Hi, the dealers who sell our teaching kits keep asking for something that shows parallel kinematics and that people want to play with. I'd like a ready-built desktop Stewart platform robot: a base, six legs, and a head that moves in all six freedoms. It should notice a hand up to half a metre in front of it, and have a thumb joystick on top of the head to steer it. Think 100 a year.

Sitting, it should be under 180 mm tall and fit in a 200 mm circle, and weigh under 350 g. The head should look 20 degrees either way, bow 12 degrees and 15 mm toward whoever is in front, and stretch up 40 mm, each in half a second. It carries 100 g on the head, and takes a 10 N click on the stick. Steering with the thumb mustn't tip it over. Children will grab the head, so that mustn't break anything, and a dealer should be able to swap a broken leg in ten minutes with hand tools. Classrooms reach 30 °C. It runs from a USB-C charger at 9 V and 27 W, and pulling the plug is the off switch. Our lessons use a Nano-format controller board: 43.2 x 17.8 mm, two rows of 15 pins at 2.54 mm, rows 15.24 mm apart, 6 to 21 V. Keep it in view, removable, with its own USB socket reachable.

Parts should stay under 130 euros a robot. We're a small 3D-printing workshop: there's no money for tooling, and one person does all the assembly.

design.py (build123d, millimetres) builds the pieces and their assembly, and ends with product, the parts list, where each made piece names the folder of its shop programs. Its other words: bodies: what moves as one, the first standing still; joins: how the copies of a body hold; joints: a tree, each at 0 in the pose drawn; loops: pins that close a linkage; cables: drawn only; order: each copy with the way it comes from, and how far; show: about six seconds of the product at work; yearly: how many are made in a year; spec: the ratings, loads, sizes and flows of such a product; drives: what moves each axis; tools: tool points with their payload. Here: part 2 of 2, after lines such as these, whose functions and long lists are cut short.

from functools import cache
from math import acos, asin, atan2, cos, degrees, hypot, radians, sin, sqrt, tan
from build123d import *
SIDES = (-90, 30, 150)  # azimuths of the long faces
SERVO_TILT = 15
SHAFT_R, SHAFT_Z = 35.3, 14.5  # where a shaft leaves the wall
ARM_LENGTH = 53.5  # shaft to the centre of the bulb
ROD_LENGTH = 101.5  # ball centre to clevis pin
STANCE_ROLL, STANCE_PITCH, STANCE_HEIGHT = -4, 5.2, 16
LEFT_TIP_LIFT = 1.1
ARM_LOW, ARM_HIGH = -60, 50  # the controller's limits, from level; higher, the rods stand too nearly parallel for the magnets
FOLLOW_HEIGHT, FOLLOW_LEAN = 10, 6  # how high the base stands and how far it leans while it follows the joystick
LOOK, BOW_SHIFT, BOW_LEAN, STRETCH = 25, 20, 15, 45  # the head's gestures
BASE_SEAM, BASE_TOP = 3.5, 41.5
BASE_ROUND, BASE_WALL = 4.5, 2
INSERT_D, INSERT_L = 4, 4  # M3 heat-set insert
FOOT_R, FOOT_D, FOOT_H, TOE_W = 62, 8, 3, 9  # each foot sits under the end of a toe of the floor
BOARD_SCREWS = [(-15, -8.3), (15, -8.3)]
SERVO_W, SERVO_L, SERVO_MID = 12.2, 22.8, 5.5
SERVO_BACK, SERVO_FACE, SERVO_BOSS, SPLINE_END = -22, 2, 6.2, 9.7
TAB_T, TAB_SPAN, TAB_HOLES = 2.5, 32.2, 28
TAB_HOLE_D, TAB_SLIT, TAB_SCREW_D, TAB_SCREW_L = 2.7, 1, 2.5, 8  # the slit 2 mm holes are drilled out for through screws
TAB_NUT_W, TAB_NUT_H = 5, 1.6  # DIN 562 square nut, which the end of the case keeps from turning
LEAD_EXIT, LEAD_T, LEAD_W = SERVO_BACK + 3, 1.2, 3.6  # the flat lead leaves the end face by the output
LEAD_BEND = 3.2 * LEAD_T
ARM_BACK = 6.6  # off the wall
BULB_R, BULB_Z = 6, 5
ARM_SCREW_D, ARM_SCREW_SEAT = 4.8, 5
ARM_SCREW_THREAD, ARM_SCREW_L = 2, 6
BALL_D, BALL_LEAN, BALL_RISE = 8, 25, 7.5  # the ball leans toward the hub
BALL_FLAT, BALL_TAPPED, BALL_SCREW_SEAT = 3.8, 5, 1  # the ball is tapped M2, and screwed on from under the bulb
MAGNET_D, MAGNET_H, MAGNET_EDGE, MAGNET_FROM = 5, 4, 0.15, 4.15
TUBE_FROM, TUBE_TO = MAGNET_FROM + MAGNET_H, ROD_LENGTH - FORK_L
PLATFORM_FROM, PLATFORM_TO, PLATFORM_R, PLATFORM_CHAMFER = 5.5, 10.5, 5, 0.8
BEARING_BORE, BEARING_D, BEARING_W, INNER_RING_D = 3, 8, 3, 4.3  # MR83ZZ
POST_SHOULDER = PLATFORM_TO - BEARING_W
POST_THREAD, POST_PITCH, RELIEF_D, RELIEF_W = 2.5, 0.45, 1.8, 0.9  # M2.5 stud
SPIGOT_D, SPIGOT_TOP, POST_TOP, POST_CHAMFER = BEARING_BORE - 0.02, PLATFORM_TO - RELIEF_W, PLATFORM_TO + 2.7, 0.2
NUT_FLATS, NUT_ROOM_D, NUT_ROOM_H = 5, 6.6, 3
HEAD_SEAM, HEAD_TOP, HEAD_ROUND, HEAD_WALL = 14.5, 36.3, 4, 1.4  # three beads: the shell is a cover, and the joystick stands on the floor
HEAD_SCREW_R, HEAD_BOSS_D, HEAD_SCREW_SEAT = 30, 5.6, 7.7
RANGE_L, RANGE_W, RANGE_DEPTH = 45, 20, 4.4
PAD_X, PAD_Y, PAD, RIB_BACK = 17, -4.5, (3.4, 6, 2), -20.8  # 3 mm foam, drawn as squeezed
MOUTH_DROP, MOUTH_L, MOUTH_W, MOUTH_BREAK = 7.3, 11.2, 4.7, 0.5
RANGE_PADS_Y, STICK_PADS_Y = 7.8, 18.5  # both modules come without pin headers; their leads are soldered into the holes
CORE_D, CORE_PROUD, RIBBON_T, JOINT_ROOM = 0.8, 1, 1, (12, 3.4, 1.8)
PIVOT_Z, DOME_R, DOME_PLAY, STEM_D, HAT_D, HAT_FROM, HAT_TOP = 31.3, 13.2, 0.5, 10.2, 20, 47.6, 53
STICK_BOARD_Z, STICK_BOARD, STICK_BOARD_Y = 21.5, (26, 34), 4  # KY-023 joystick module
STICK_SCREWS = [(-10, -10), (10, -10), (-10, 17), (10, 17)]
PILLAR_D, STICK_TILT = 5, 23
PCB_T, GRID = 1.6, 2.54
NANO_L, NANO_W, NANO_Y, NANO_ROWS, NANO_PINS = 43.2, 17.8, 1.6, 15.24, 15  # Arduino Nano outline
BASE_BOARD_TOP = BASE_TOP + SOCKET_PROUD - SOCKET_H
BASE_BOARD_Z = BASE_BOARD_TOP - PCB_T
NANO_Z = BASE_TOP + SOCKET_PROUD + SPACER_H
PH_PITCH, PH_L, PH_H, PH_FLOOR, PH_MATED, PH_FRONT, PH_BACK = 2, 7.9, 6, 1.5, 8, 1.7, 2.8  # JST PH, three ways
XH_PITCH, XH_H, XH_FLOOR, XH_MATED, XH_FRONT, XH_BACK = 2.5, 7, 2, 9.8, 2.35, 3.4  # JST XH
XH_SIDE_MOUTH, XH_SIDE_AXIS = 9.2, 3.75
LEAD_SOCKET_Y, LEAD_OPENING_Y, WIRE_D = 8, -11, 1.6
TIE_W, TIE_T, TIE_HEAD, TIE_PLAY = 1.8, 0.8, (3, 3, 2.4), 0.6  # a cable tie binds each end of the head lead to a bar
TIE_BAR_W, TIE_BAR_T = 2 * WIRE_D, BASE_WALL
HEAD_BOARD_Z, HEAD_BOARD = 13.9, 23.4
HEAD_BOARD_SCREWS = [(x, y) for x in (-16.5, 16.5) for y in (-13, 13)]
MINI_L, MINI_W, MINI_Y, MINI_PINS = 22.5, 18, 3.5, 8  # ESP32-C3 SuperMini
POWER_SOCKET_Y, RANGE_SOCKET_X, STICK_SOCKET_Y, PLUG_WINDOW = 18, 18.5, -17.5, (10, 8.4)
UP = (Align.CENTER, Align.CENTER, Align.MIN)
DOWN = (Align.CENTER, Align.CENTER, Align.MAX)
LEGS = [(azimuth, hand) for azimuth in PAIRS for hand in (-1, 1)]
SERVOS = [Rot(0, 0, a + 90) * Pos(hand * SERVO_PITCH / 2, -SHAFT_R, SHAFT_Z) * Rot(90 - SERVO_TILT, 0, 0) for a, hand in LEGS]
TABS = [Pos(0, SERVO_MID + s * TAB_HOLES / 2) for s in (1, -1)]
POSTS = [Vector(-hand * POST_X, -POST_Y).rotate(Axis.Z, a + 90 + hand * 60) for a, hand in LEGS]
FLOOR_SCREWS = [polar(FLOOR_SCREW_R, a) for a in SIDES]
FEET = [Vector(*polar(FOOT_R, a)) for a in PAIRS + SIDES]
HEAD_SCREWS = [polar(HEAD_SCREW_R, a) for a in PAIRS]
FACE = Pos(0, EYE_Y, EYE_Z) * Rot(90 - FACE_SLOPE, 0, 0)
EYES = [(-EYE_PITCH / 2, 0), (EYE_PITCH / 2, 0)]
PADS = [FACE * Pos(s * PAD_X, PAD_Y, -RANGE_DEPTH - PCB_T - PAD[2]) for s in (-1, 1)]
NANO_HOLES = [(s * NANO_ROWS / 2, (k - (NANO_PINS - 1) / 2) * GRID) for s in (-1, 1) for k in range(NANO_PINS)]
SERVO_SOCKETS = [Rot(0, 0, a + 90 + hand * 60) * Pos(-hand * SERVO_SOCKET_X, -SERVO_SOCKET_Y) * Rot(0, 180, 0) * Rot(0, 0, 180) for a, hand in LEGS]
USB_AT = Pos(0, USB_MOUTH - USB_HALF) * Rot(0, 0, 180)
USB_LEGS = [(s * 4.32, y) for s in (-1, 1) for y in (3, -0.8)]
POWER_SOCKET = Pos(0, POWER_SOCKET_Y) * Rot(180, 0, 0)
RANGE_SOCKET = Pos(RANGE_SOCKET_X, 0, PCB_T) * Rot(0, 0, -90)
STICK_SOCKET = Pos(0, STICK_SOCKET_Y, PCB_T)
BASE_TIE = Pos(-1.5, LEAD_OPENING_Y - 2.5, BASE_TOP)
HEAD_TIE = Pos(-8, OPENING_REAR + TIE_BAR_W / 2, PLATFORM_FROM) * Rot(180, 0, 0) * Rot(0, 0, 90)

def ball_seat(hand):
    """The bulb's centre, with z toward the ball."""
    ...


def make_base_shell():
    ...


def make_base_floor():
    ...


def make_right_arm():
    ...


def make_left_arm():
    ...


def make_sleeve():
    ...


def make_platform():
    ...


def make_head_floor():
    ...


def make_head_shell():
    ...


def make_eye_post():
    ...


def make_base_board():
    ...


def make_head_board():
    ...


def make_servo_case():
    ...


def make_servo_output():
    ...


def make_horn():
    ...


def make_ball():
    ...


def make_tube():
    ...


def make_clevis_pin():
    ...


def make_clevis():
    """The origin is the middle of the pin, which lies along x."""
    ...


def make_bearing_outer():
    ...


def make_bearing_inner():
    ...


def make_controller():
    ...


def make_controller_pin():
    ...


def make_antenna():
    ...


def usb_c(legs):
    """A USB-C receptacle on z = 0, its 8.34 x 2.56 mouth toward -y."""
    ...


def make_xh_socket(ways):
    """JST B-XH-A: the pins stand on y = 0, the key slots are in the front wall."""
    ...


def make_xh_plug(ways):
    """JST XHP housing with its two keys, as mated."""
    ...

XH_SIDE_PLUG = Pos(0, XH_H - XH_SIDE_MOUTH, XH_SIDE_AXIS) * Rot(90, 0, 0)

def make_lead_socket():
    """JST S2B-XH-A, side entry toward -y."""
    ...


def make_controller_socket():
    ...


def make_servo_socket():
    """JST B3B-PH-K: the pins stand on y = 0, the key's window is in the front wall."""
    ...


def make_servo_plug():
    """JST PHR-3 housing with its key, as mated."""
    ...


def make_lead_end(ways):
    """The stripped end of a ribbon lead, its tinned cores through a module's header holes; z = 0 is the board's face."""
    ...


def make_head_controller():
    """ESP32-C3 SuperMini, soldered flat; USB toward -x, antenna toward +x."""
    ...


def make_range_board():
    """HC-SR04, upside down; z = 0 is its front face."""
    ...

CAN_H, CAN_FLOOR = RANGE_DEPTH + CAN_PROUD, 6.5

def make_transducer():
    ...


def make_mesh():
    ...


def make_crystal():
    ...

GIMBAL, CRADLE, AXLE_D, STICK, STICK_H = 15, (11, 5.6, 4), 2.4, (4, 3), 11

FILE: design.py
@cache
def make_joystick():
    """KY-023 board with gimbal frame, potentiometers and switch; z = 0 is its underside."""
    pivot = PIVOT_Z - STICK_BOARD_Z
    with BuildPart() as module:
        with BuildSketch():
            with Locations((0, STICK_BOARD_Y)):
                RectangleRounded(*STICK_BOARD, 1)
            with Locations(*STICK_SCREWS):
                Circle(1.4, mode=Mode.SUBTRACT)
            with Locations((0, STICK_PADS_Y)):
                with GridLocations(GRID, 0, 5, 1):
                    Circle(0.5, mode=Mode.SUBTRACT)
        extrude(amount=PCB_T)
        with Locations((0, 0, PCB_T)):
            Box(GIMBAL, GIMBAL, pivot - PCB_T + 2.2, align=UP)
            for x, y, w, l, h in ((9, 0, 3, 9.5, 8), (0, -9, 9.5, 3, 8), (0, 10, 7, 5, 3)):
                with Locations((x, y)):
                    Box(w, l, h, align=UP)
        with Locations((0, 0, pivot)):
            Box(CRADLE[0] + 0.2, CRADLE[0], 10, mode=Mode.SUBTRACT)
            Cylinder(AXLE_D / 2 + 0.04, GIMBAL, rotation=(0, 90, 0), mode=Mode.SUBTRACT)
    return module.part


@cache
def make_cradle():
    with BuildPart() as cradle:
        Box(*CRADLE)
        Cylinder(AXLE_D / 2, GIMBAL, rotation=(0, 90, 0))
        Box(CRADLE[0] - 3, STICK[1] + 0.2, CRADLE[2], mode=Mode.SUBTRACT)
        Cylinder(AXLE_D / 2 + 0.04, CRADLE[1], rotation=(90, 0, 0), mode=Mode.SUBTRACT)
    return cradle.part


@cache
def make_stick():
    with BuildPart() as stick:
        Box(*STICK, STICK_H, align=UP)
        Cylinder(STICK[0] / 2, STICK[1], rotation=(90, 0, 0))
        Cylinder(AXLE_D / 2, CRADLE[1], rotation=(90, 0, 0))
    return stick.part


@cache
def make_thumb_cap():
    """The origin is the gimbal's centre."""
    hat, top = HAT_FROM - PIVOT_Z, HAT_TOP - PIVOT_Z
    with BuildPart() as cap:
        with BuildSketch(Plane.XZ):
            Circle(DOME_R)
            Circle(DOME_R - 1.1, mode=Mode.SUBTRACT)
            Rectangle(DOME_R, DOME_R, align=Align.MIN, mode=Mode.INTERSECT)
            Polygon((0, 6), (3.2, 6), (3.2, DOME_R - 1.2), (STEM_D / 2, DOME_R - 1.6), (STEM_D / 2, hat), (0, hat), align=None)
            with BuildLine():
                Line((0, hat), (HAT_D / 2 - 1, hat))
                ThreePointArc((HAT_D / 2 - 1, hat), (HAT_D / 2, hat + 1.1), (HAT_D / 2 - 1.6, hat + 3.4))
                SagittaArc((HAT_D / 2 - 1.6, hat + 3.4), (0, top), -0.5)
                Line((0, top), (0, hat))
            make_face()
        revolve(axis=Axis.Z)
        Box(STICK[0] - 0.06, STICK[1] - 0.06, STICK_H, align=UP, mode=Mode.SUBTRACT)
    return cap.part


# ---------------------------------------------------------------- bought: standard parts
@cache
def screw(d, length, head_d, head_h, drive, point=0.12):
    """A button head with a hexagon socket of that size, or (drive 0) a pan head with a cross recess."""
    rim = head_h * (0.2 if drive else 0.45)
    with BuildPart() as part:
        with BuildSketch(Plane.XZ):
            with BuildLine():
                Polyline((head_d * 0.27, head_h), (0, head_h), (0, -length), (d / 2 * max(1 - 2 * point, 0.2), -length), (d / 2, point * d - length), (d / 2, 0), (head_d / 2, 0), (head_d / 2, rim))
                SagittaArc((head_d / 2, rim), (head_d * 0.27, head_h), -0.1 * head_h)
            make_face()
        revolve(axis=Axis.Z)
        with BuildSketch(Plane.XY.offset(head_h)):
            if drive:
                RegularPolygon(drive / 2, 6, major_radius=False)
            else:
                Rectangle(head_d * 0.55, d * 0.25)
                Rectangle(d * 0.25, head_d * 0.55)
        extrude(amount=-0.65 * head_h, mode=Mode.SUBTRACT)
    return part.part


@cache
def bush(d, length, bore=0, edge=0):
    with BuildPart() as part:
        Cylinder(d / 2, length, align=UP)
        if edge:
            chamfer(part.edges().filter_by(GeomType.CIRCLE), edge)
        if bore:
            Cylinder(bore / 2, length, align=UP, mode=Mode.SUBTRACT)
    return part.part


@cache
def make_insert():
    with BuildPart() as insert:
        Cylinder(INSERT_D / 2, INSERT_L, align=DOWN)
        Cylinder(1.5, INSERT_L, align=DOWN, mode=Mode.SUBTRACT)
    return insert.part


@cache
def nut(d, flats, height):
    r, corner = flats / 2, flats / 2 / cos(radians(30))
    edge = (corner - r) * 0.8
    with BuildPart() as part:
        with BuildSketch():
            RegularPolygon(r, 6, major_radius=False)
        extrude(amount=height)
        with BuildSketch(Plane.XZ):
            Polygon((0, 0), (r - 0.01, 0), (corner + 0.01, edge), (corner + 0.01, height - edge), (r - 0.01, height), (0, height), align=None)
        revolve(axis=Axis.Z, mode=Mode.INTERSECT)
        Cylinder(d / 2, height, align=UP, mode=Mode.SUBTRACT)
    return part.part


@cache
def make_servo_nut():
    with BuildPart() as part:
        Box(TAB_NUT_W, TAB_NUT_W, TAB_NUT_H, align=DOWN)
        Cylinder(TAB_SCREW_D / 2, TAB_NUT_H, align=DOWN, mode=Mode.SUBTRACT)
    return part.part


@cache
def make_cable_tie():
    """Drawn tight round its bar, under z = 0, and the two wires on it."""
    with BuildPart() as tie:
        with BuildSketch(Plane.XZ):
            with Locations((0, (WIRE_D - TIE_BAR_T) / 2)):
                RectangleRounded(TIE_BAR_W + 2 * TIE_T, TIE_BAR_T + WIRE_D + 2 * TIE_T, TIE_T)
                Rectangle(TIE_BAR_W, TIE_BAR_T + WIRE_D, mode=Mode.SUBTRACT)
        extrude(amount=TIE_W / 2, both=True)
        with Locations((TIE_BAR_W / 2, 0)):
            Box(*TIE_HEAD, align=(Align.MIN, Align.CENTER, Align.MIN))
    return tie.part


@cache
def make_foam_pad():
    with BuildPart() as pad:
        Box(*PAD, align=UP)
    return pad.part


@cache
def make_foot():
    with BuildPart() as foot:
        Cylinder(FOOT_D / 2, FOOT_H, align=DOWN)
        fillet(foot.faces().sort_by(Axis.Z)[0].edges(), 1.8)
    return foot.part


# ---------------------------------------------------------------- the stance
def point(frame, *xyz):
    return (frame * Pos(*xyz)).position


def way(frame, *xyz):
    return (point(frame, *xyz) - frame.position).normalized()


def arm_angle(servo, hand, lift=0):
    """The angle above the base's level at which the arm's bulb rests on the desk, or hovers so far over it."""
    hub, out, up = point(servo, 0, 0, ARM_BACK + BULB_Z), way(servo, hand, 0, 0), way(servo, 0, 1, 0)
    return degrees(asin((BULB_R + lift - hub.Z) / ARM_LENGTH / hypot(out.Z, up.Z)) - atan2(out.Z, up.Z))


def solved(rows):
    """Gauss-Jordan elimination of six equations."""
    for i in range(6):
        rows[i:] = sorted(rows[i:], key=lambda row: -abs(row[i]))
        rows = [row if k == i else [a - b * row[i] / rows[i][i] for a, b in zip(row, rows[i])] for k, row in enumerate(rows)]
    return [row[6] / row[i] for i, row in enumerate(rows)]


def head_pose(balls):
    """Where six rods of one length hold the head."""
    head = Pos(0, 0, ROD_LENGTH)
    for _ in range(12):
        pins = [point(head, post) for post in POSTS]
        rods = [(pin - ball).normalized() for pin, ball in zip(pins, balls)]
        step = solved([[*rod, *(pin - head.position).cross(rod), ROD_LENGTH - (pin - ball).length] for rod, pin, ball in zip(rods, pins, balls)])
        head = Pos(head.position + Vector(step[:3])) * Rot(*map(degrees, step[3:])) * Pos(-head.position) * head
    return head


BASE = Pos(0, 0, STANCE_HEIGHT) * Rot(STANCE_ROLL, STANCE_PITCH, 0)
HANDS = [hand for _, hand in LEGS]
CASES = [BASE * servo for servo in SERVOS]
ANGLES = [arm_angle(case, hand, LEFT_TIP_LIFT if hand < 0 else 0) for case, hand in zip(CASES, HANDS)]
ARMS = [case * Rot(0, 0, hand * angle) * Pos(0, 0, ARM_BACK) for case, hand, angle in zip(CASES, HANDS, ANGLES)]
HORNS = [arm * Rot(0, 0, 90 - 90 * hand) for arm, hand in zip(ARMS, HANDS)]
BULBS = [arm * ball_seat(hand) for arm, hand in zip(ARMS, HANDS)]
BALLS = [point(bulb, 0, 0, BALL_RISE) for bulb in BULBS]
HEAD = head_pose(BALLS)
HEAD_UP = way(HEAD, 0, 0, 1)
PINS = [point(HEAD, post) for post in POSTS]
PIN_AXES = [HEAD_UP.cross(pin - ball).normalized() for pin, ball in zip(PINS, BALLS)]
RODS = [Location(Plane(ball, x_dir=axis, z_dir=pin - ball)) for ball, pin, axis in zip(BALLS, PINS, PIN_AXES)]
SWIVELS = [Location(Plane(pin, x_dir=axis, z_dir=HEAD_UP)) for pin, axis in zip(PINS, PIN_AXES)]
FLIP = Rot(180, 0, 0)
NANO = BASE * Pos(0, NANO_Y, NANO_Z)
UNDER_BOARD, ON_BOARD = BASE * Pos(0, 0, BASE_BOARD_Z), BASE * Pos(0, 0, BASE_BOARD_TOP)
LEAD_SOCKET = ON_BOARD * Pos(0, LEAD_SOCKET_Y)
SERVO_PLUGS = [UNDER_BOARD * socket for socket in SERVO_SOCKETS]
IN_HEAD = HEAD * Pos(0, 0, HEAD_BOARD_Z)
RANGE = HEAD * FACE * Pos(0, 0, -RANGE_DEPTH)
RANGE_LEAD = RANGE * Pos(0, RANGE_PADS_Y, -PCB_T) * FLIP
STICK_LEAD = HEAD * Pos(0, STICK_PADS_Y, STICK_BOARD_Z + PCB_T)

if __name__ == "__main__":
    m3_button, m2_pan, tapping = screw(3, 8, 5.7, 1.65, 2), screw(ARM_SCREW_THREAD, ARM_SCREW_L, 4, 1.6, 0), screw(2.2, 9.5, 4.2, 1.8, 0, 0.8)
    assembly = Compound(children=[
        BASE * make_base_shell(),  # Base shell-1
        BASE * make_base_floor(),  # Base floor-1
        *[BASE * Pos(x, y, BASE_SEAM) * FLIP * make_insert() for x, y in FLOOR_SCREWS],  # Insert
        *[BASE * Pos(x, y) * FLIP * m3_button for x, y in FLOOR_SCREWS],  # Floor screw
        *[BASE * Pos(foot) * make_foot() for foot in FEET],  # Foot
        UNDER_BOARD * make_base_board(),  # Base board-1
        *[BASE * Pos(x, y, BASE_TOP) * m3_button for x, y in BOARD_SCREWS],  # Board screw
        *[UNDER_BOARD * Pos(x, y) * FLIP * nut(3, 5.5, 2.4) for x, y in BOARD_SCREWS],  # Board nut, thread lock
        *[ON_BOARD * Pos(s * NANO_ROWS / 2, NANO_Y) * make_controller_socket() for s in (-1, 1)],  # Controller socket
        *[plug * make_servo_socket() for plug in SERVO_PLUGS],  # Servo socket
        *[plug * make_servo_plug() for plug in SERVO_PLUGS],  # Servo plug
        ON_BOARD * USB_AT * usb_c(USB_LEGS),  # Power inlet-1
        LEAD_SOCKET * make_lead_socket(),  # Lead socket-1
        LEAD_SOCKET * XH_SIDE_PLUG * make_xh_plug(2),  # Lead plug-1
        NANO * make_controller(),  # Controller-1
        *[NANO * Pos(x, y) * make_controller_pin() for x, y in NANO_HOLES],  # Controller pin
        NANO * Pos(0, NANO_L / 2 - 2, PCB_T) * Rot(0, 0, 180) * usb_c([]),  # Controller USB socket-1
        NANO * Pos(0.5, 2.2 - NANO_L / 2, PCB_T) * make_antenna(),  # Controller antenna-1
        *[case * make_servo_case() for case in CASES],  # Servo case
        *[case * tab * screw(TAB_SCREW_D, TAB_SCREW_L, 4.7, 1.4, 1.5) for case in CASES for tab in TABS],  # Servo screw
        *[case * tab * Pos(0, 0, -BASE_WALL - TAB_T) * make_servo_nut() for case in CASES for tab in TABS],  # Servo nut
        *[horn * Pos(0, 0, -ARM_BACK) * make_servo_output() for horn in HORNS],  # Servo output
        *[horn * make_horn() for horn in HORNS],  # Horn
        *[arm * make_left_arm() for arm in ARMS[0::2]],  # Left arm
        *[arm * make_right_arm() for arm in ARMS[1::2]],  # Right arm
        *[arm * Pos(0, 0, ARM_SCREW_SEAT) * m2_pan for arm in ARMS],  # Arm screw, thread lock
        *[bulb * Pos(0, 0, BALL_RISE) * make_ball() for bulb in BULBS],  # Ball
        *[bulb * Pos(0, 0, BALL_SCREW_SEAT) * FLIP * m2_pan for bulb in BULBS],  # Tip screw, thread lock
        *[rod * make_sleeve() for rod in RODS],  # Sleeve
        *[rod * Pos(0, 0, MAGNET_FROM) * bush(MAGNET_D, MAGNET_H, edge=MAGNET_EDGE) for rod in RODS],  # Magnet
        *[rod * Pos(0, 0, TUBE_FROM) * make_tube() for rod in RODS],  # Rod tube
        *[rod * Pos(0, 0, ROD_LENGTH) * make_clevis() for rod in RODS],  # Clevis
        *[rod * Pos(0, 0, ROD_LENGTH) * make_clevis_pin() for rod in RODS],  # Clevis pin
        *[swivel * make_eye_post() for swivel in SWIVELS],  # Eye post
        *[swivel * Pos(0, 0, POST_SHOULDER) * make_bearing_inner() for swivel in SWIVELS],  # Bearing inner ring
        *[swivel * Pos(0, 0, POST_SHOULDER) * make_bearing_outer() for swivel in SWIVELS],  # Bearing outer ring
        *[swivel * Pos(0, 0, PLATFORM_TO) * nut(POST_THREAD, NUT_FLATS, 2) for swivel in SWIVELS],  # Post nut, thread lock
        HEAD * make_platform(),  # Platform-1
        *[tie * make_cable_tie() for tie in (BASE * BASE_TIE, HEAD * HEAD_TIE)],  # Cable tie
        HEAD * make_head_floor(),  # Head floor-1
        *[HEAD * pad * make_foam_pad() for pad in PADS],  # Foam pad
        HEAD * make_head_shell(),  # Head shell-1
        *[HEAD * Pos(x, y, HEAD_SCREW_SEAT) * FLIP * screw(2.2, 13, 4.2, 1.8, 0, 0.8) for x, y in HEAD_SCREWS],  # Head screw
        IN_HEAD * make_head_board(),  # Head board-1
        *[IN_HEAD * Pos(x, y, PCB_T) * tapping for x, y in HEAD_BOARD_SCREWS],  # Module screw
        IN_HEAD * Pos(0, MINI_Y, PCB_T) * make_head_controller(),  # Head controller-1
        IN_HEAD * POWER_SOCKET * make_xh_socket(2),  # Head power socket-1
        IN_HEAD * POWER_SOCKET * make_xh_plug(2),  # Lead plug-2
        IN_HEAD * RANGE_SOCKET * make_xh_socket(4),  # Range socket-1
        IN_HEAD * RANGE_SOCKET * make_xh_plug(4),  # Range plug-1
        IN_HEAD * STICK_SOCKET * make_xh_socket(5),  # Joystick socket-1
        IN_HEAD * STICK_SOCKET * make_xh_plug(5),  # Joystick plug-1
        RANGE * make_range_board(),  # Range module-1
        *[RANGE * Pos(*eye) * make_transducer() for eye in EYES],  # Transducer
        *[RANGE * Pos(*eye) * make_mesh() for eye in EYES],  # Transducer mesh
        RANGE * Pos(0, -MOUTH_DROP) * make_crystal(),  # Crystal-1
        RANGE_LEAD * make_lead_end(4),  # Range lead-1
        HEAD * Pos(0, 0, STICK_BOARD_Z) * make_joystick(),  # Joystick-1
        STICK_LEAD * make_lead_end(5),  # Joystick lead-1
        *[HEAD * Pos(x, y, STICK_BOARD_Z + PCB_T) * tapping for x, y in STICK_SCREWS],  # Module screw
        HEAD * Pos(0, 0, PIVOT_Z) * make_cradle(),  # Joystick cradle-1
        HEAD * Pos(0, 0, PIVOT_Z) * make_stick(),  # Joystick lever-1
        HEAD * Pos(0, 0, PIVOT_Z) * make_thumb_cap(),  # Thumb cap-1
    ])

# ---------------------------------------------------------------- the product
BLUE, BLACK = "#8cb2c9 plastic", "black plastic"
SERVO = "MG90S metal-gear micro servo with potentiometer, 5 V, 0.18 N m, 150 mm lead"
CLEVIS = "model aircraft spring clevis with 1.5 mm pin, plated steel"
ARM_SCREW, TIP_SCREW, POST_NUT, BOARD_NUT = "Arm screw, thread lock", "Tip screw, thread lock", "Post nut, thread lock", "Board nut, thread lock"
BEARING = "ball bearing MR83ZZ 3x8x3"
CONTROLLER = "ESP32-S3 Nano controller module, 6 to 21 V, 0.5 W"
RANGER = "HC-SR04 ultrasonic range sensor module 5 V 15 mA, without pin header"
JOYSTICK = "KY-023 thumb joystick module 3.3 V, spring-centred, without pin header"


def printed(folder, finish):
    return {"folder": folder, "material": "PLA", "finish": finish}


def bought(name, finish, material, grams, **more):
    return {"bought": name, "finish": finish, "material": material, "grams": grams, **more}


def thread(male, d, pitch, start, end):
    return {"male": male, "d": d, "pitch": pitch, "from": list(start), "to": list(end)}


pieces = {
    "Base shell": printed("base_shell", BLUE),
    "Base floor": printed("base_floor", BLUE),
    "Left arm": printed("left_arm", BLUE),
    "Right arm": printed("right_arm", BLUE),
    "Sleeve": printed("sleeve", BLACK),
    "Platform": printed("platform", BLACK),
    "Head floor": printed("head_floor", BLUE),
    "Head shell": printed("head_shell", BLUE),
    "Eye post": {"folder": "eye_post", "material": "brass C360", "finish": "brass", "threads": [thread(True, POST_THREAD, POST_PITCH, (0, 0, POST_TOP), (0, 0, PLATFORM_TO))]},
    "Base board": {"folder": "base_board", "material": "FR4", "finish": "green plastic"},
    "Head board": {"folder": "head_board", "material": "FR4", "finish": "green plastic"},
    "Servo case": bought(SERVO, "#17161a plastic", "ABS", 12.4),
    "Servo output": bought(SERVO, "brass", "brass", 1, threads=[thread(False, 2, 0.4, (0, 0, SPLINE_END), (0, 0, SPLINE_END - 5.5))]),
    "Horn": bought("single-arm servo horn, 21 teeth", BLACK, "PA6", 0.2),
    "Ball": bought("steel ball 8 mm, plated, tapped M2", "chrome", "steel", 2, threads=[thread(False, ARM_SCREW_THREAD, 0.4, (0, 0, -BALL_FLAT), (0, 0, BALL_TAPPED - BALL_FLAT - 1))]),
    "Magnet": {"bought": f"MAGNET {MAGNET_D}x{MAGNET_H}"},  # grade N52: 4 to 5 N on the ball
    "Rod tube": bought("carbon fibre tube 5 x 4, cut to length", "#0e0e10 plastic", "carbon fibre", 0.85),
    "Clevis": bought(CLEVIS, "#d9c79a metal", "spring steel", 1),
    "Clevis pin": bought(CLEVIS, "#d9c79a metal", "steel", 0.06),
    "Bearing outer ring": bought(BEARING, "steel", "bearing steel 100Cr6", 0.4),
    "Bearing inner ring": bought(BEARING, "steel", "bearing steel 100Cr6", 0.2),
    "Controller": bought(CONTROLLER, "#1b1c20 plastic", "FR4", 4),
    "Controller pin": bought(CONTROLLER, "chrome", "brass", 0.04),
    "Controller USB socket": bought(CONTROLLER, "stainless steel", "stainless steel 304", 0.6),
    "Controller antenna": bought(CONTROLLER, "#a8322d plastic", "ceramic", 0.1),
    "Controller socket": bought("low pin socket 1 x 15, 2.54 mm", BLACK, "PBT-GF30", 1.1),
    "Servo socket": bought("JST B3B-PH-K socket, 2 A", "white plastic", "PA6", 0.2),
    "Servo plug": bought("JST PHR-3 plug, 2 A", "white plastic", "PA6", 0.15),  # the servos are ordered with it on their leads
    "Power inlet": bought("USB-C power socket GCT USB4125, 3 A", "stainless steel", "stainless steel 304", 0.6),
    "Lead socket": bought("JST S2B-XH-A socket, 3 A", "white plastic", "PA6", 0.3),
    "Lead plug": bought("JST XHP-2 plug, 3 A", "white plastic", "PA6", 0.2),
    "Head power socket": bought("JST B2B-XH-A socket, 3 A", "white plastic", "PA6", 0.25),
    "Range socket": bought("JST B4B-XH-A socket", "white plastic", "PA6", 0.4),
    "Range plug": bought("JST XHP-4 plug", "white plastic", "PA6", 0.35),
    "Joystick socket": bought("JST B5B-XH-A socket", "white plastic", "PA6", 0.5),

    "Joystick plug": bought("JST XHP-5 plug", "white plastic", "PA6", 0.4),
    "Head controller": bought("ESP32-C3 SuperMini controller module 5 V 0.4 W", "#1b1c20 plastic", "FR4", 2.2),
    "Range module": bought(RANGER, "#1f4f9a plastic", "FR4", 4),
    "Transducer": bought(RANGER, "aluminium", "aluminium", 1.9),
    "Transducer mesh": bought(RANGER, BLACK, "PA6", 0.1),
    "Crystal": bought(RANGER, "stainless steel", "steel", 0.5),
    "Range lead": bought("ribbon lead 4 x 26 AWG, 80 mm, crimped at one end and tinned at the other", "grey plastic", "PVC", 0.1),
    "Joystick lead": bought("ribbon lead 5 x 26 AWG, 100 mm, crimped at one end and tinned at the other", "grey plastic", "PVC", 0.1),
    "Joystick": bought(JOYSTICK, "#1b1c20 plastic", "FR4", 8),
    "Joystick cradle": bought(JOYSTICK, "white plastic", "acetal (POM)", 0.3),
    "Joystick lever": bought(JOYSTICK, BLACK, "acetal (POM)", 0.3),
    "Thumb cap": bought("thumb cap for a 4 x 3 joystick lever", "#1a1a1c plastic", "ABS", 2.5),
    "Foam pad": bought("self-adhesive foam tape 3 mm, cut to 3.4 x 6", "black foam", "foam", 0.01),
    "Foot": {"bought": f"FOOT {FOOT_D}x{FOOT_H}"},
    "Insert": {"bought": f"INSERT M3x{INSERT_L}"},
    "Floor screw": {"bought": "ISO7380 M3x8", "finish": "stainless steel"},
    "Board screw": {"bought": "ISO7380 M3x8", "finish": "stainless steel"},
    BOARD_NUT: {"bought": "ISO4032 M3"},
    # Driven from outside to 0.08 N m: 160 N, or 14 MPa on the wall under the head. It is ordered with a nylon patch, as liquid thread lock cracks ABS
    "Servo screw": {"bought": f"ISO7380 M{TAB_SCREW_D}x{TAB_SCREW_L}", "finish": "stainless steel"},
    "Servo nut": bought("DIN 562 M2.5 square nut", "stainless steel", "stainless steel 304", 0.26, threads=[thread(False, TAB_SCREW_D, 0.45, (0, 0, 0), (0, 0, -TAB_NUT_H))]),
    "Cable tie": bought("cable tie 1.8 x 71, 35 N, cut to length", BLACK, "PA6", 0.05),
    ARM_SCREW: {"bought": "ISO7045 M2x6", "finish": "stainless steel"},
    TIP_SCREW: {"bought": "ISO7045 M2x6", "finish": "stainless steel"},
    POST_NUT: {"bought": "ISO4032 M2.5"},
    "Head screw": {"bought": "TAPPING 2.2x13"},
    "Module screw": {"bought": "TAPPING 2.2x9.5"},
}

SIX = range(6)
ARM_NAMES = [f"{'Left' if hand < 0 else 'Right'} arm-{k // 2 + 1}" for k, hand in enumerate(HANDS)]
BASE_UP, FACE_OUT = way(BASE, 0, 0, 1), way(RANGE, 0, 0, 1)


def copies(name, count, first=1):
    return [f"{name}-{k}" for k in range(first, first + count)]


def leg(k, *names):
    return [f"{name}-{k + 1}" for name in names]


def put(names, direction, travel):
    return {"put": names if isinstance(names, list) else [names], "from": list(direction), "travel": travel}


def led(names, frame, *moves):
    return {"put": names, "path": [list(point(frame, *move) - frame.position) for move in moves]}


def hinge(name, on, moves, at, axis, **more):
    return {"name": name, "type": "hinge", "on": on, "moves": moves, "at": list(at), "axis": list(axis), **more}


CONTROLLER_PARTS = ["Controller-1", "Controller USB socket-1", "Controller antenna-1", *copies("Controller pin", 2 * NANO_PINS)]
RANGE_PARTS = ["Range module-1", "Crystal-1", *copies("Transducer", 2), *copies("Transducer mesh", 2)]
BASE_BOARD_PARTS = ["Power inlet-1", "Lead socket-1", *copies("Controller socket", 2), *copies("Servo socket", 6)]
HEAD_BOARD_PARTS = ["Head controller-1", "Head power socket-1", "Range socket-1", "Joystick socket-1"]

bodies = {
    "base": ["Base shell-1"],
    **{f"arm {k + 1}": [ARM_NAMES[k], *leg(k, "Servo output", "Horn", ARM_SCREW, "Ball", TIP_SCREW)] for k in SIX},
    **{f"rod {k + 1}": leg(k, "Rod tube", "Sleeve", "Magnet", "Clevis", "Clevis pin") for k in SIX},
    **{f"post {k + 1}": leg(k, "Eye post", "Bearing inner ring", POST_NUT) for k in SIX},
    "head": ["Platform-1", "Head floor-1", "Head shell-1", "Head board-1", "Joystick-1", "Lead plug-2", "Range plug-1", "Joystick plug-1", *HEAD_BOARD_PARTS, *RANGE_PARTS,
             *copies("Bearing outer ring", 6), *copies("Head screw", 3), *copies("Module screw", 8), *copies("Foam pad", 2), "Range lead-1", "Joystick lead-1", "Cable tie-2"],
    "cradle": ["Joystick cradle-1"],
    "stick": ["Joystick lever-1", "Thumb cap-1"],
}

joins = [
    # The inserts are melted in
    *[[insert, "Base shell-1", "press"] for insert in copies("Insert", 3)],
    *[[foot, "Base floor-1", "glue"] for foot in copies("Foot", 6)],
    *[[pad, "Head floor-1", "glue"] for pad in copies("Foam pad", 2)],
    # A dab of cyanoacrylate keeps each nut on its tab until the screw is in; it carries no load.
    *[[nut_copy, f"Servo case-{k // 2 + 1}", "glue"] for k, nut_copy in enumerate(copies("Servo nut", 12))],
    ["Cable tie-1", "Base shell-1", "tie"], ["Cable tie-2", "Platform-1", "tie"],
    *[[part, "Base board-1", "solder"] for part in BASE_BOARD_PARTS],
    *[[part, "Head board-1", "solder"] for part in HEAD_BOARD_PARTS],
    ["Range lead-1", "Range module-1", "solder"], ["Joystick lead-1", "Joystick-1", "solder"],
    # Plugs and the controller hold by their spring contacts and come out by hand
    *[[*leg(k, "Servo plug", "Servo socket"), "press"] for k in SIX],
    *[[pin, f"Controller socket-{k // NANO_PINS + 1}", "press"] for k, pin in enumerate(copies("Controller pin", 2 * NANO_PINS))],
    ["Lead plug-1", "Lead socket-1", "press"], ["Lead plug-2", "Head power socket-1", "press"],
    ["Range plug-1", "Range socket-1", "press"], ["Joystick plug-1", "Joystick socket-1", "press"], ["Thumb cap-1", "Joystick lever-1", "press"],
    *[[*leg(k, *pair), "glue"] for k in SIX for pair in (("Magnet", "Sleeve"), ("Rod tube", "Sleeve"), ("Clevis", "Rod tube"))],
    # The pin is riveted in one leaf, and the other leaf is sprung over it
    *[[*leg(k, "Clevis pin", "Clevis"), "press"] for k in SIX],
    *[[f"Bearing outer ring-{k + 1}", "Platform-1", "press"] for k in SIX],
]

# The controller moves the six arms together, from a wanted pose of the head, and keeps out of the singular poses
# that one arm reaches some 35 degrees from the others; here each arm has a range of its own
# Without power the head sinks until the arm tips lie on the desk, which is the resting pose. The controller sends that pose
# to all six servos first and then switches their rail on, so they start together, and from where they lie.
SWIVEL_CENTRES = [point(swivel, 0, 0, PLATFORM_TO - BEARING_W / 2) for swivel in SWIVELS]
joints = [
    *[hinge(f"servo {k + 1}", "base", f"arm {k + 1}", ARMS[k].position, way(CASES[k], 0, 0, HANDS[k]), range=[round(ARM_LOW - ANGLES[k]), round(ARM_HIGH - ANGLES[k])]) for k in SIX],
    *[{"name": f"ball {k + 1}", "type": "ball", "on": f"arm {k + 1}", "moves": f"rod {k + 1}", "at": list(BALLS[k]), "axis": list(way(RODS[k], 0, 0, 1)),
       "holds_by": leg(k, "Magnet", "Ball")} for k in SIX],
    *[hinge(f"clevis {k + 1}", f"rod {k + 1}", f"post {k + 1}", PINS[k], PIN_AXES[k]) for k in SIX],
    hinge("swivel 1", "post 1", "head", SWIVEL_CENTRES[0], HEAD_UP),
    # The joystick's own spring centres its two parts
    hinge("stick fore", "head", "cradle", point(HEAD, 0, 0, PIVOT_Z), way(HEAD, 1, 0, 0), range=[-STICK_TILT, STICK_TILT], holds_by=["Joystick cradle-1", "Joystick-1"]),
    hinge("stick side", "cradle", "stick", point(HEAD, 0, 0, PIVOT_Z), way(HEAD, 0, 1, 0), range=[-STICK_TILT, STICK_TILT], holds_by=["Joystick lever-1", "Joystick cradle-1"]),
]


def cable(d, finish, *stretches):
    """Each stretch: a body, its frame, and points with the way the cable runs there."""
    return {"d": d, "finish": finish, "through": [[body, list(point(frame, *at)), list(way(frame, *along))] for body, frame, points in stretches for at, along in points]}


def flowing(points, first, last):
    ways = [first, *[tuple(Vector(b) - Vector(a)) for a, b in zip(points, points[2:])], last]
    return list(zip(points, ways))


def servo_core(k, core, finish):
    """One core (-1, 0, 1) of a servo's flat lead: down out of the case, round in the floor's well, and up beside the case to its pin."""
    hand, end, r = HANDS[k], SERVO_MID - SERVO_L / 2, LEAD_BEND
    x, aside = core * LEAD_T, r + LEAD_T
    z = LEAD_EXIT + r + aside - hand * x
    under = [((x, end, LEAD_EXIT), (0, -1, 0)), ((x, end - r, LEAD_EXIT + r), (0, 0, 1)), ((hand * aside, end - r + 0.5, z), (hand, 0.05, 0)),
             ((hand * (aside + r), end + 0.8, z - 0.3), (0, 1, -0.15))]
    pin = [((core * PH_PITCH, 0, height), (0, 0, -1)) for height in (PH_MATED + 1, PH_H - 1)]
    return cable(LEAD_T, finish, ("base", CASES[k], under), ("base", SERVO_PLUGS[k], pin))


def head_lead(side, finish, loop, rise, slack):
    """One wire (-1, 1): from its plug through the base's tie, round the free loop, through the platform's tie, and in a slack turn to the head's plug."""
    x = side * XH_PITCH / 2
    start = (x, LEAD_SOCKET_Y - XH_SIDE_MOUTH + XH_H - XH_MATED, BASE_BOARD_TOP + XH_SIDE_AXIS - 0.5)
    low_tie = [tuple(point(BASE_TIE, side * WIRE_D / 2, y, WIRE_D / 2)) for y in (TIE_W / 2, -TIE_W / 2)]
    high_tie = [tuple(point(HEAD_TIE, -side * WIRE_D / 2, y, WIRE_D / 2)) for y in (-TIE_W / 2, TIE_W / 2)]
    low = [(start, (0, -1, 0)), (low_tie[0], (0, -1, 0)), *flowing([low_tie[1], *loop], (0, -1, 0), (-9, 4, 6))]
    high = [*flowing([*rise, high_tie[0]], (-6, -2, 8), (-1, 0, 0)), (high_tie[1], (-1, 0, 0)), *slack, ((x, POWER_SOCKET_Y + 0.5, HEAD_BOARD_Z - XH_MATED), (0, 0, 1))]
    return cable(WIRE_D, finish, ("base", BASE, low), ("head", HEAD, high))


# Supply: 9 V, 3 A (27 W) from a USB-C Power Delivery charger at the power inlet, through a 4 A fuse. The robot takes 25 W (2.8 A) at the most.
#   Servo rail: 5 V, 5 A from the base board's large step-down converter, against 6 x 0.7 = 4.2 A with all six servos starting or stalled.
#     The controller switches it on by D6, once the charger has granted 9 V (A4). It feeds the servos only.
#   Servos: rail and return from a keyed socket each, up to 0.4 A when moving and 0.7 A stalled; pulses from D3, D5, D10, A5, A6 and A7
#     for servos 1 to 6. Each has its own driver and potentiometer, and no brake.
#   Stall: each servo returns through a 0.2 ohm shunt of its own, read at D2, D4, D7, A1, A2 and A3: 80 mV at the most when it moves, 140 mV stalled.
#     After half a second over 110 mV on any one, in which that servo warms by 0.2 K, the controller switches the rail off and the head sinks onto the tips.
#   Heat: from the same readings it keeps each servo's mean over a minute under 0.5 W and their sum under 2.5 W, by rests between gestures.
#     That warms the base by 14 to 18 K. Its thermistor (A0) lengthens the rests from 40 C, and keeps the rail off above 45 C.
#   Controller: 9 V through a diode to VIN, 8.2 V at the least and 0.06 A, ahead of the converters. Its own USB socket loads the code.
#   Head rail: 5 V, 0.2 A from a small converter of its own that is always on, through a 0.5 A resettable fuse, the red and black lead and a diode.
#     The head's controller reports by radio, so with the servo rail off a click of the stick or a hand before the eyes wakes the robot.
#   Range module: 5 V, 15 mA by the four-way lead; trigger from GPIO10, echo through a divider to GPIO7.
#   Joystick: 3.3 V, 1 mA from the head controller by the five-way lead; wipers to GPIO4 and GPIO3, switch to GPIO1.
#   There is no stop button: pulling the plug stops the robot.
# The servos' and sensors' leads are longer than drawn; their slack lies behind the long faces of base and head
PLUG_TOP = HEAD_BOARD_Z + PCB_T + XH_MATED
cables = [
    *[servo_core(k, *core) for k in SIX for core in ((-1, "#5a3420 plastic"), (0, "#c8202c plastic"), (1, "#e0821e plastic"))],
    head_lead(-1, "#c8202c plastic", [(-2.2, -21, 42.6), (1.6, -30.2, 44.3), (10.6, -37.2, 44.5), (24, -36.5, 43.6), (33.7, -22.8, 48.5), (31, 0.2, 56.2), (17, 17, 63.2)],
              [(7.8, 20.4, -16.4), (2, 12, -0.4)], [((-17, 14.5, 2), (0, 1, -0.45)), ((-10, 20, -1.3), (1, -0.05, -0.15))]),
    head_lead(1, "black plastic", [(-0.4, -20.6, 42.6), (3.6, -28.2, 44.3), (11.6, -33.7, 44.6), (24.5, -31.2, 43.8), (36.8, -15.8, 48.1), (34.2, 5.3, 55), (19.3, 20.5, 63.2)],
              [(10, 22.5, -16.4), (3.2, 14.2, -0.4)], [((-15.2, 14.3, 0), (0, 1, -1)), ((-8.5, 17.8, -3.8), (1, 0, -0.1))]),
    cable(RIBBON_T, "grey plastic", ("head", RANGE_LEAD, [((0, 0, 1), (0, 0, 1))]),
          ("head", HEAD, [((4, -15.5, 29.2), (1, 0.2, 0)), ((15, -11.5, 30), (1, 1, 0)), ((RANGE_SOCKET_X - 0.5, -5, 30.5), (0, 1, 0)), ((RANGE_SOCKET_X - 0.5, 0, PLUG_TOP), (0, 0, -1))])),
    cable(RIBBON_T, "grey plastic", ("head", STICK_LEAD, [((0, 0, 1), (0, 0, 1))]),
          ("head", HEAD, [((-5, 18, 30.5), (-1, -0.2, 0)), ((-15, 11.5, 30), (-1, -1.2, 0)), ((-18, 0, 30), (0, -1, 0)), ((-14.5, -12, 30), (1, -1.2, 0)),
                          ((-5, STICK_SOCKET_Y, 30), (1, -0.15, 0)), ((0, STICK_SOCKET_Y - 0.5, PLUG_TOP), (0, 0, -1))])),
]

SILL_EDGE = SHAFT_R - (BASE_BOARD_Z - SHAFT_Z) * tan(radians(SERVO_TILT)) - BASE_WALL / cos(radians(SERVO_TILT))
OUT_BELOW = (0, -40 * cos(radians(SERVO_TILT)), -40 * sin(radians(SERVO_TILT)))  # straight down, as a servo sees it
order = [
    {"put": ["Base shell-1"]},
    put(copies("Insert", 3), -BASE_UP, 10),
    # All leads are plugged on the bench, with the board in the hand; the servos then lie beside the shell until they go in.
    {"group": "base board", "steps": [
        {"put": ["Base board-1"]}, put(copies("Servo socket", 6), -BASE_UP, 10),
        put(["Power inlet-1", "Lead socket-1", *copies("Controller socket", 2)], BASE_UP, 10),
        put("Lead plug-1", way(BASE, 0, -1, 0), 7), put(copies("Servo plug", 6), -BASE_UP, 10)]},
    # The board goes up with its front hanging, slides its tongue back onto the sill, and swings up to its spacers.
    {**led(["@base board"], BASE, (0, -1.8, 0), (0, 0, -8), (0, 1.2, 0), (0, 0, -35)),
     "turn": {"at": list(point(BASE, 0, SILL_EDGE, BASE_BOARD_Z)), "axis": list(way(BASE, 1, 0, 0)), "angle": 6}},
    put(copies("Board screw", 2), BASE_UP, 15),
    put(copies(BOARD_NUT, 2), -BASE_UP, 35),
    # The strap was threaded round its bar before the board went in; it is now drawn tight over the head lead.
    {"put": ["Cable tie-1"], "in_place": "tied"},
    # Each servo, its nuts on its tabs, goes up the middle, slants into its window and is pushed home; both its screws are driven from outside.
    *[step for k in SIX for step in (
        {"group": f"servo {k + 1}", "steps": [{"put": leg(k, "Servo case", "Servo output")}, put(copies("Servo nut", 2, 2 * k + 1), way(CASES[k], 0, 0, -1), 25)]},
        led([f"@servo {k + 1}"], CASES[k], (-0.3 * HANDS[k], 0, -7.6), (-2.2 * HANDS[k], -3.3, -4.3), OUT_BELOW),
        put(copies("Servo screw", 2, 2 * k + 1), way(CASES[k], 0, 0, 1), 12))],
    put("Base floor-1", -BASE_UP, 10),
    put(copies("Floor screw", 3), -BASE_UP, 12),
    put(copies("Foot", 6), -BASE_UP, 5),
    put(CONTROLLER_PARTS, BASE_UP, 12),
    # The arms go on with the servos centred; what the spline's 17 degree steps leave is trimmed in the controller.
    *[step for k in SIX for step in (
        {"group": f"arm {k + 1}", "steps": [{"put": [ARM_NAMES[k]]}, put(leg(k, "Horn"), way(ARMS[k], 0, 0, -1), 8),
                                            put(leg(k, "Ball"), way(BULBS[k], 0, 0, 1), 6), put(leg(k, TIP_SCREW), way(BULBS[k], 0, 0, -1), 15)]},
        put(f"@arm {k + 1}", way(ARMS[k], 0, 0, 1), 12), put(leg(k, ARM_SCREW), way(ARMS[k], 0, 0, 1), 10))],
    {"group": "head", "steps": [
        {"put": ["Platform-1"]},
        *[put(leg(k, "Bearing outer ring", "Bearing inner ring"), HEAD_UP, 8) for k in SIX],
        put(copies("Eye post", 6), -HEAD_UP, 10),
        put(copies(POST_NUT, 6), HEAD_UP, 8),
        put("Head floor-1", HEAD_UP, 8),
        put(copies("Foam pad", 2), FACE_OUT, 6),
        {"group": "head board", "steps": [
            {"put": ["Head board-1"]}, put(["Head controller-1", "Range socket-1", "Joystick socket-1"], HEAD_UP, 10), put("Head power socket-1", -HEAD_UP, 10)]},
        put("@head board", HEAD_UP, 20),
        put(copies("Module screw", 4), HEAD_UP, 15),
        {"group": "joystick", "steps": [{"put": ["Joystick-1", "Joystick cradle-1", "Joystick lever-1"]}, put("Joystick lead-1", HEAD_UP, 6)]},
        put("@joystick", HEAD_UP, 15),
        put(copies("Module screw", 4, 5), HEAD_UP, 12),
        put(["Range plug-1", "Joystick plug-1"], HEAD_UP, 12),
        put("Thumb cap-1", HEAD_UP, 14),
        {"group": "range module", "steps": [{"put": RANGE_PARTS}, put("Range lead-1", -FACE_OUT, 6)]},
        {"group": "face", "steps": [{"put": ["Head shell-1"]}, {"put": ["@range module"], "path": [list(FACE_OUT * -(CAN_H + 0.5)), list(HEAD_UP * -25)]}]},
        put("@face", HEAD_UP, 45),
        put(copies("Head screw", 3), -HEAD_UP, 18),
        *[step for k in SIX for step in (
            {"group": f"rod {k + 1}", "steps": [{"put": leg(k, "Sleeve")}, *[put(leg(k, name), way(RODS[k], 0, 0, 1), 12) for name in ("Magnet", "Rod tube", "Clevis")]]},
            put(f"@rod {k + 1}", way(RODS[k], 0, 0, -1), 10), put(leg(k, "Clevis pin"), PIN_AXES[k], 6))]]},
    put("@head", (0, 0, 1), 60),
    put("Lead plug-2", -HEAD_UP, 12),
    # The strap is drawn tight with 158 mm of lead between the two ties, so that the loop stays slack with the head at its highest
    {"put": ["Cable tie-2"], "in_place": "tied"},
]


BALL_ON_ARM = point(ball_seat(1), 0, 0, BALL_RISE) + Vector(0, 0, ARM_BACK)
DESK_ANGLE = arm_angle(Pos(0, 0, FOOT_H) * SERVOS[1], 1)  # the base on its feet, and the tip on the desk


def lowest(head):
    """The height of the clevis pins over the base's underside at which the lowest arm tips lie on the desk."""
    ball = BALL_ON_ARM.rotate(Axis.Z, DESK_ANGLE)
    rods = [point(head, post) - point(servo, hand * ball.X, ball.Y, ball.Z) for post, servo, hand in zip(POSTS, SERVOS, HANDS)]
    return max(sqrt(ROD_LENGTH ** 2 - rod.X ** 2 - rod.Y ** 2) - rod.Z for rod in rods)


# While a thumb is on the stick, all six tips stay on the desk, 40 mm and more outside the cap, and it is the base that follows, leaning between them.
# It then takes 0.79 N sideways to tip the robot, 1.1 N with the thumb's weight, against the stick's 0.65 N; a 10 N click goes down the rods
# into the desk, and asks 0.02 N m of a servo.
def followed(roll=0, pitch=0):
    """The six servo moves that lift the base and lean it, with every tip on the desk."""
    base = Pos(0, 0, FOLLOW_HEIGHT) * Rot(roll, pitch, 0)
    return {f"servo {k + 1}": round(arm_angle(base * SERVOS[k], HANDS[k]) - ANGLES[k], 1) for k in SIX}


# The head's gestures lift tips, and 0.74 N can then tip the robot. So they start only with the stick let go, and at its first 3 degrees the tips come down.
# It looks round on three tips, bows only toward a long face, over two tips, and stretches upright: the cap stays 35 mm or more inside what
# it stands on, and a 10 N click that comes unawares asks 0.1 N m of a servo, its rated torque.
def posed(shift=0, lean=0, toward=SIDES[0], z=0, yaw=0):
    """The six servo moves that put the head so far from its resting place, the base on its feet; z lifts the lowest tips off the desk."""
    head, moves, ball = Rot(0, 0, toward) * Pos(shift, 0) * Rot(0, lean, 0) * Rot(0, 0, yaw - toward), {}, BALL_ON_ARM
    head = Pos(0, 0, lowest(head) + z) * head
    for k in SIX:
        pin = point(SERVOS[k].inverse() * head, POSTS[k])
        arm, reach = hypot(ball.X, ball.Y), hypot(pin.X, pin.Y)
        opening = acos((arm ** 2 + reach ** 2 + (pin.Z - ball.Z) ** 2 - ROD_LENGTH ** 2) / (2 * arm * reach))
        moves[f"servo {k + 1}"] = round(degrees(atan2(pin.Y, HANDS[k] * pin.X) - opening - atan2(ball.Y, ball.X)) - ANGLES[k], 1)
    return moves


product = {
    "name": "Desktop Stewart platform robot",
    "yearly": 100,
    "pieces": pieces,
    "bodies": bodies,
    "joins": joins,
    "joints": joints,
    "loops": [{"between": [f"post {k + 1}", "head"], "at": list(point(SWIVELS[k], 0, 0, z)), "axis": list(HEAD_UP)} for k in SIX[1:] for z in (POST_SHOULDER, PLATFORM_TO)],
    "drives": [{"joint": f"servo {k + 1}", "by": leg(k, "Servo case", "Servo output"), "rated": 0.1, "peak": 0.18, "speed": 600} for k in SIX],
    "tools": [{"on": "Head shell-1", "at": list(point(HEAD, 0, 0, HEAD_TOP)), "payload_kg": 0.1}],
    "cables": cables,
    "order": order,
    "show": [
        {"move": {**followed(pitch=FOLLOW_LEAN), "stick side": STICK_TILT}, "seconds": 0.5},
        {"move": {**followed(roll=-FOLLOW_LEAN), "stick side": 0, "stick fore": -STICK_TILT}, "seconds": 0.6},
        {"move": {**posed(), "stick fore": 0}, "seconds": 0.5},
        *[{"move": move, "seconds": 0.4} for gesture in (posed(yaw=LOOK), posed(yaw=-LOOK), *[posed(BOW_SHIFT, BOW_LEAN, toward) for toward in SIDES[:2]])
          for move in (gesture, posed())],
        {"move": posed(z=STRETCH), "seconds": 0.7},
        {"move": {f"servo {k + 1}": 0 for k in SIX}, "seconds": 1},
    ],
    "spec": {"grams": 285, "volts": 9, "watts": 27, "loads": [{"on": "Thumb cap-1", "newtons": 10, "way": [0, 0, -1]}]},
}
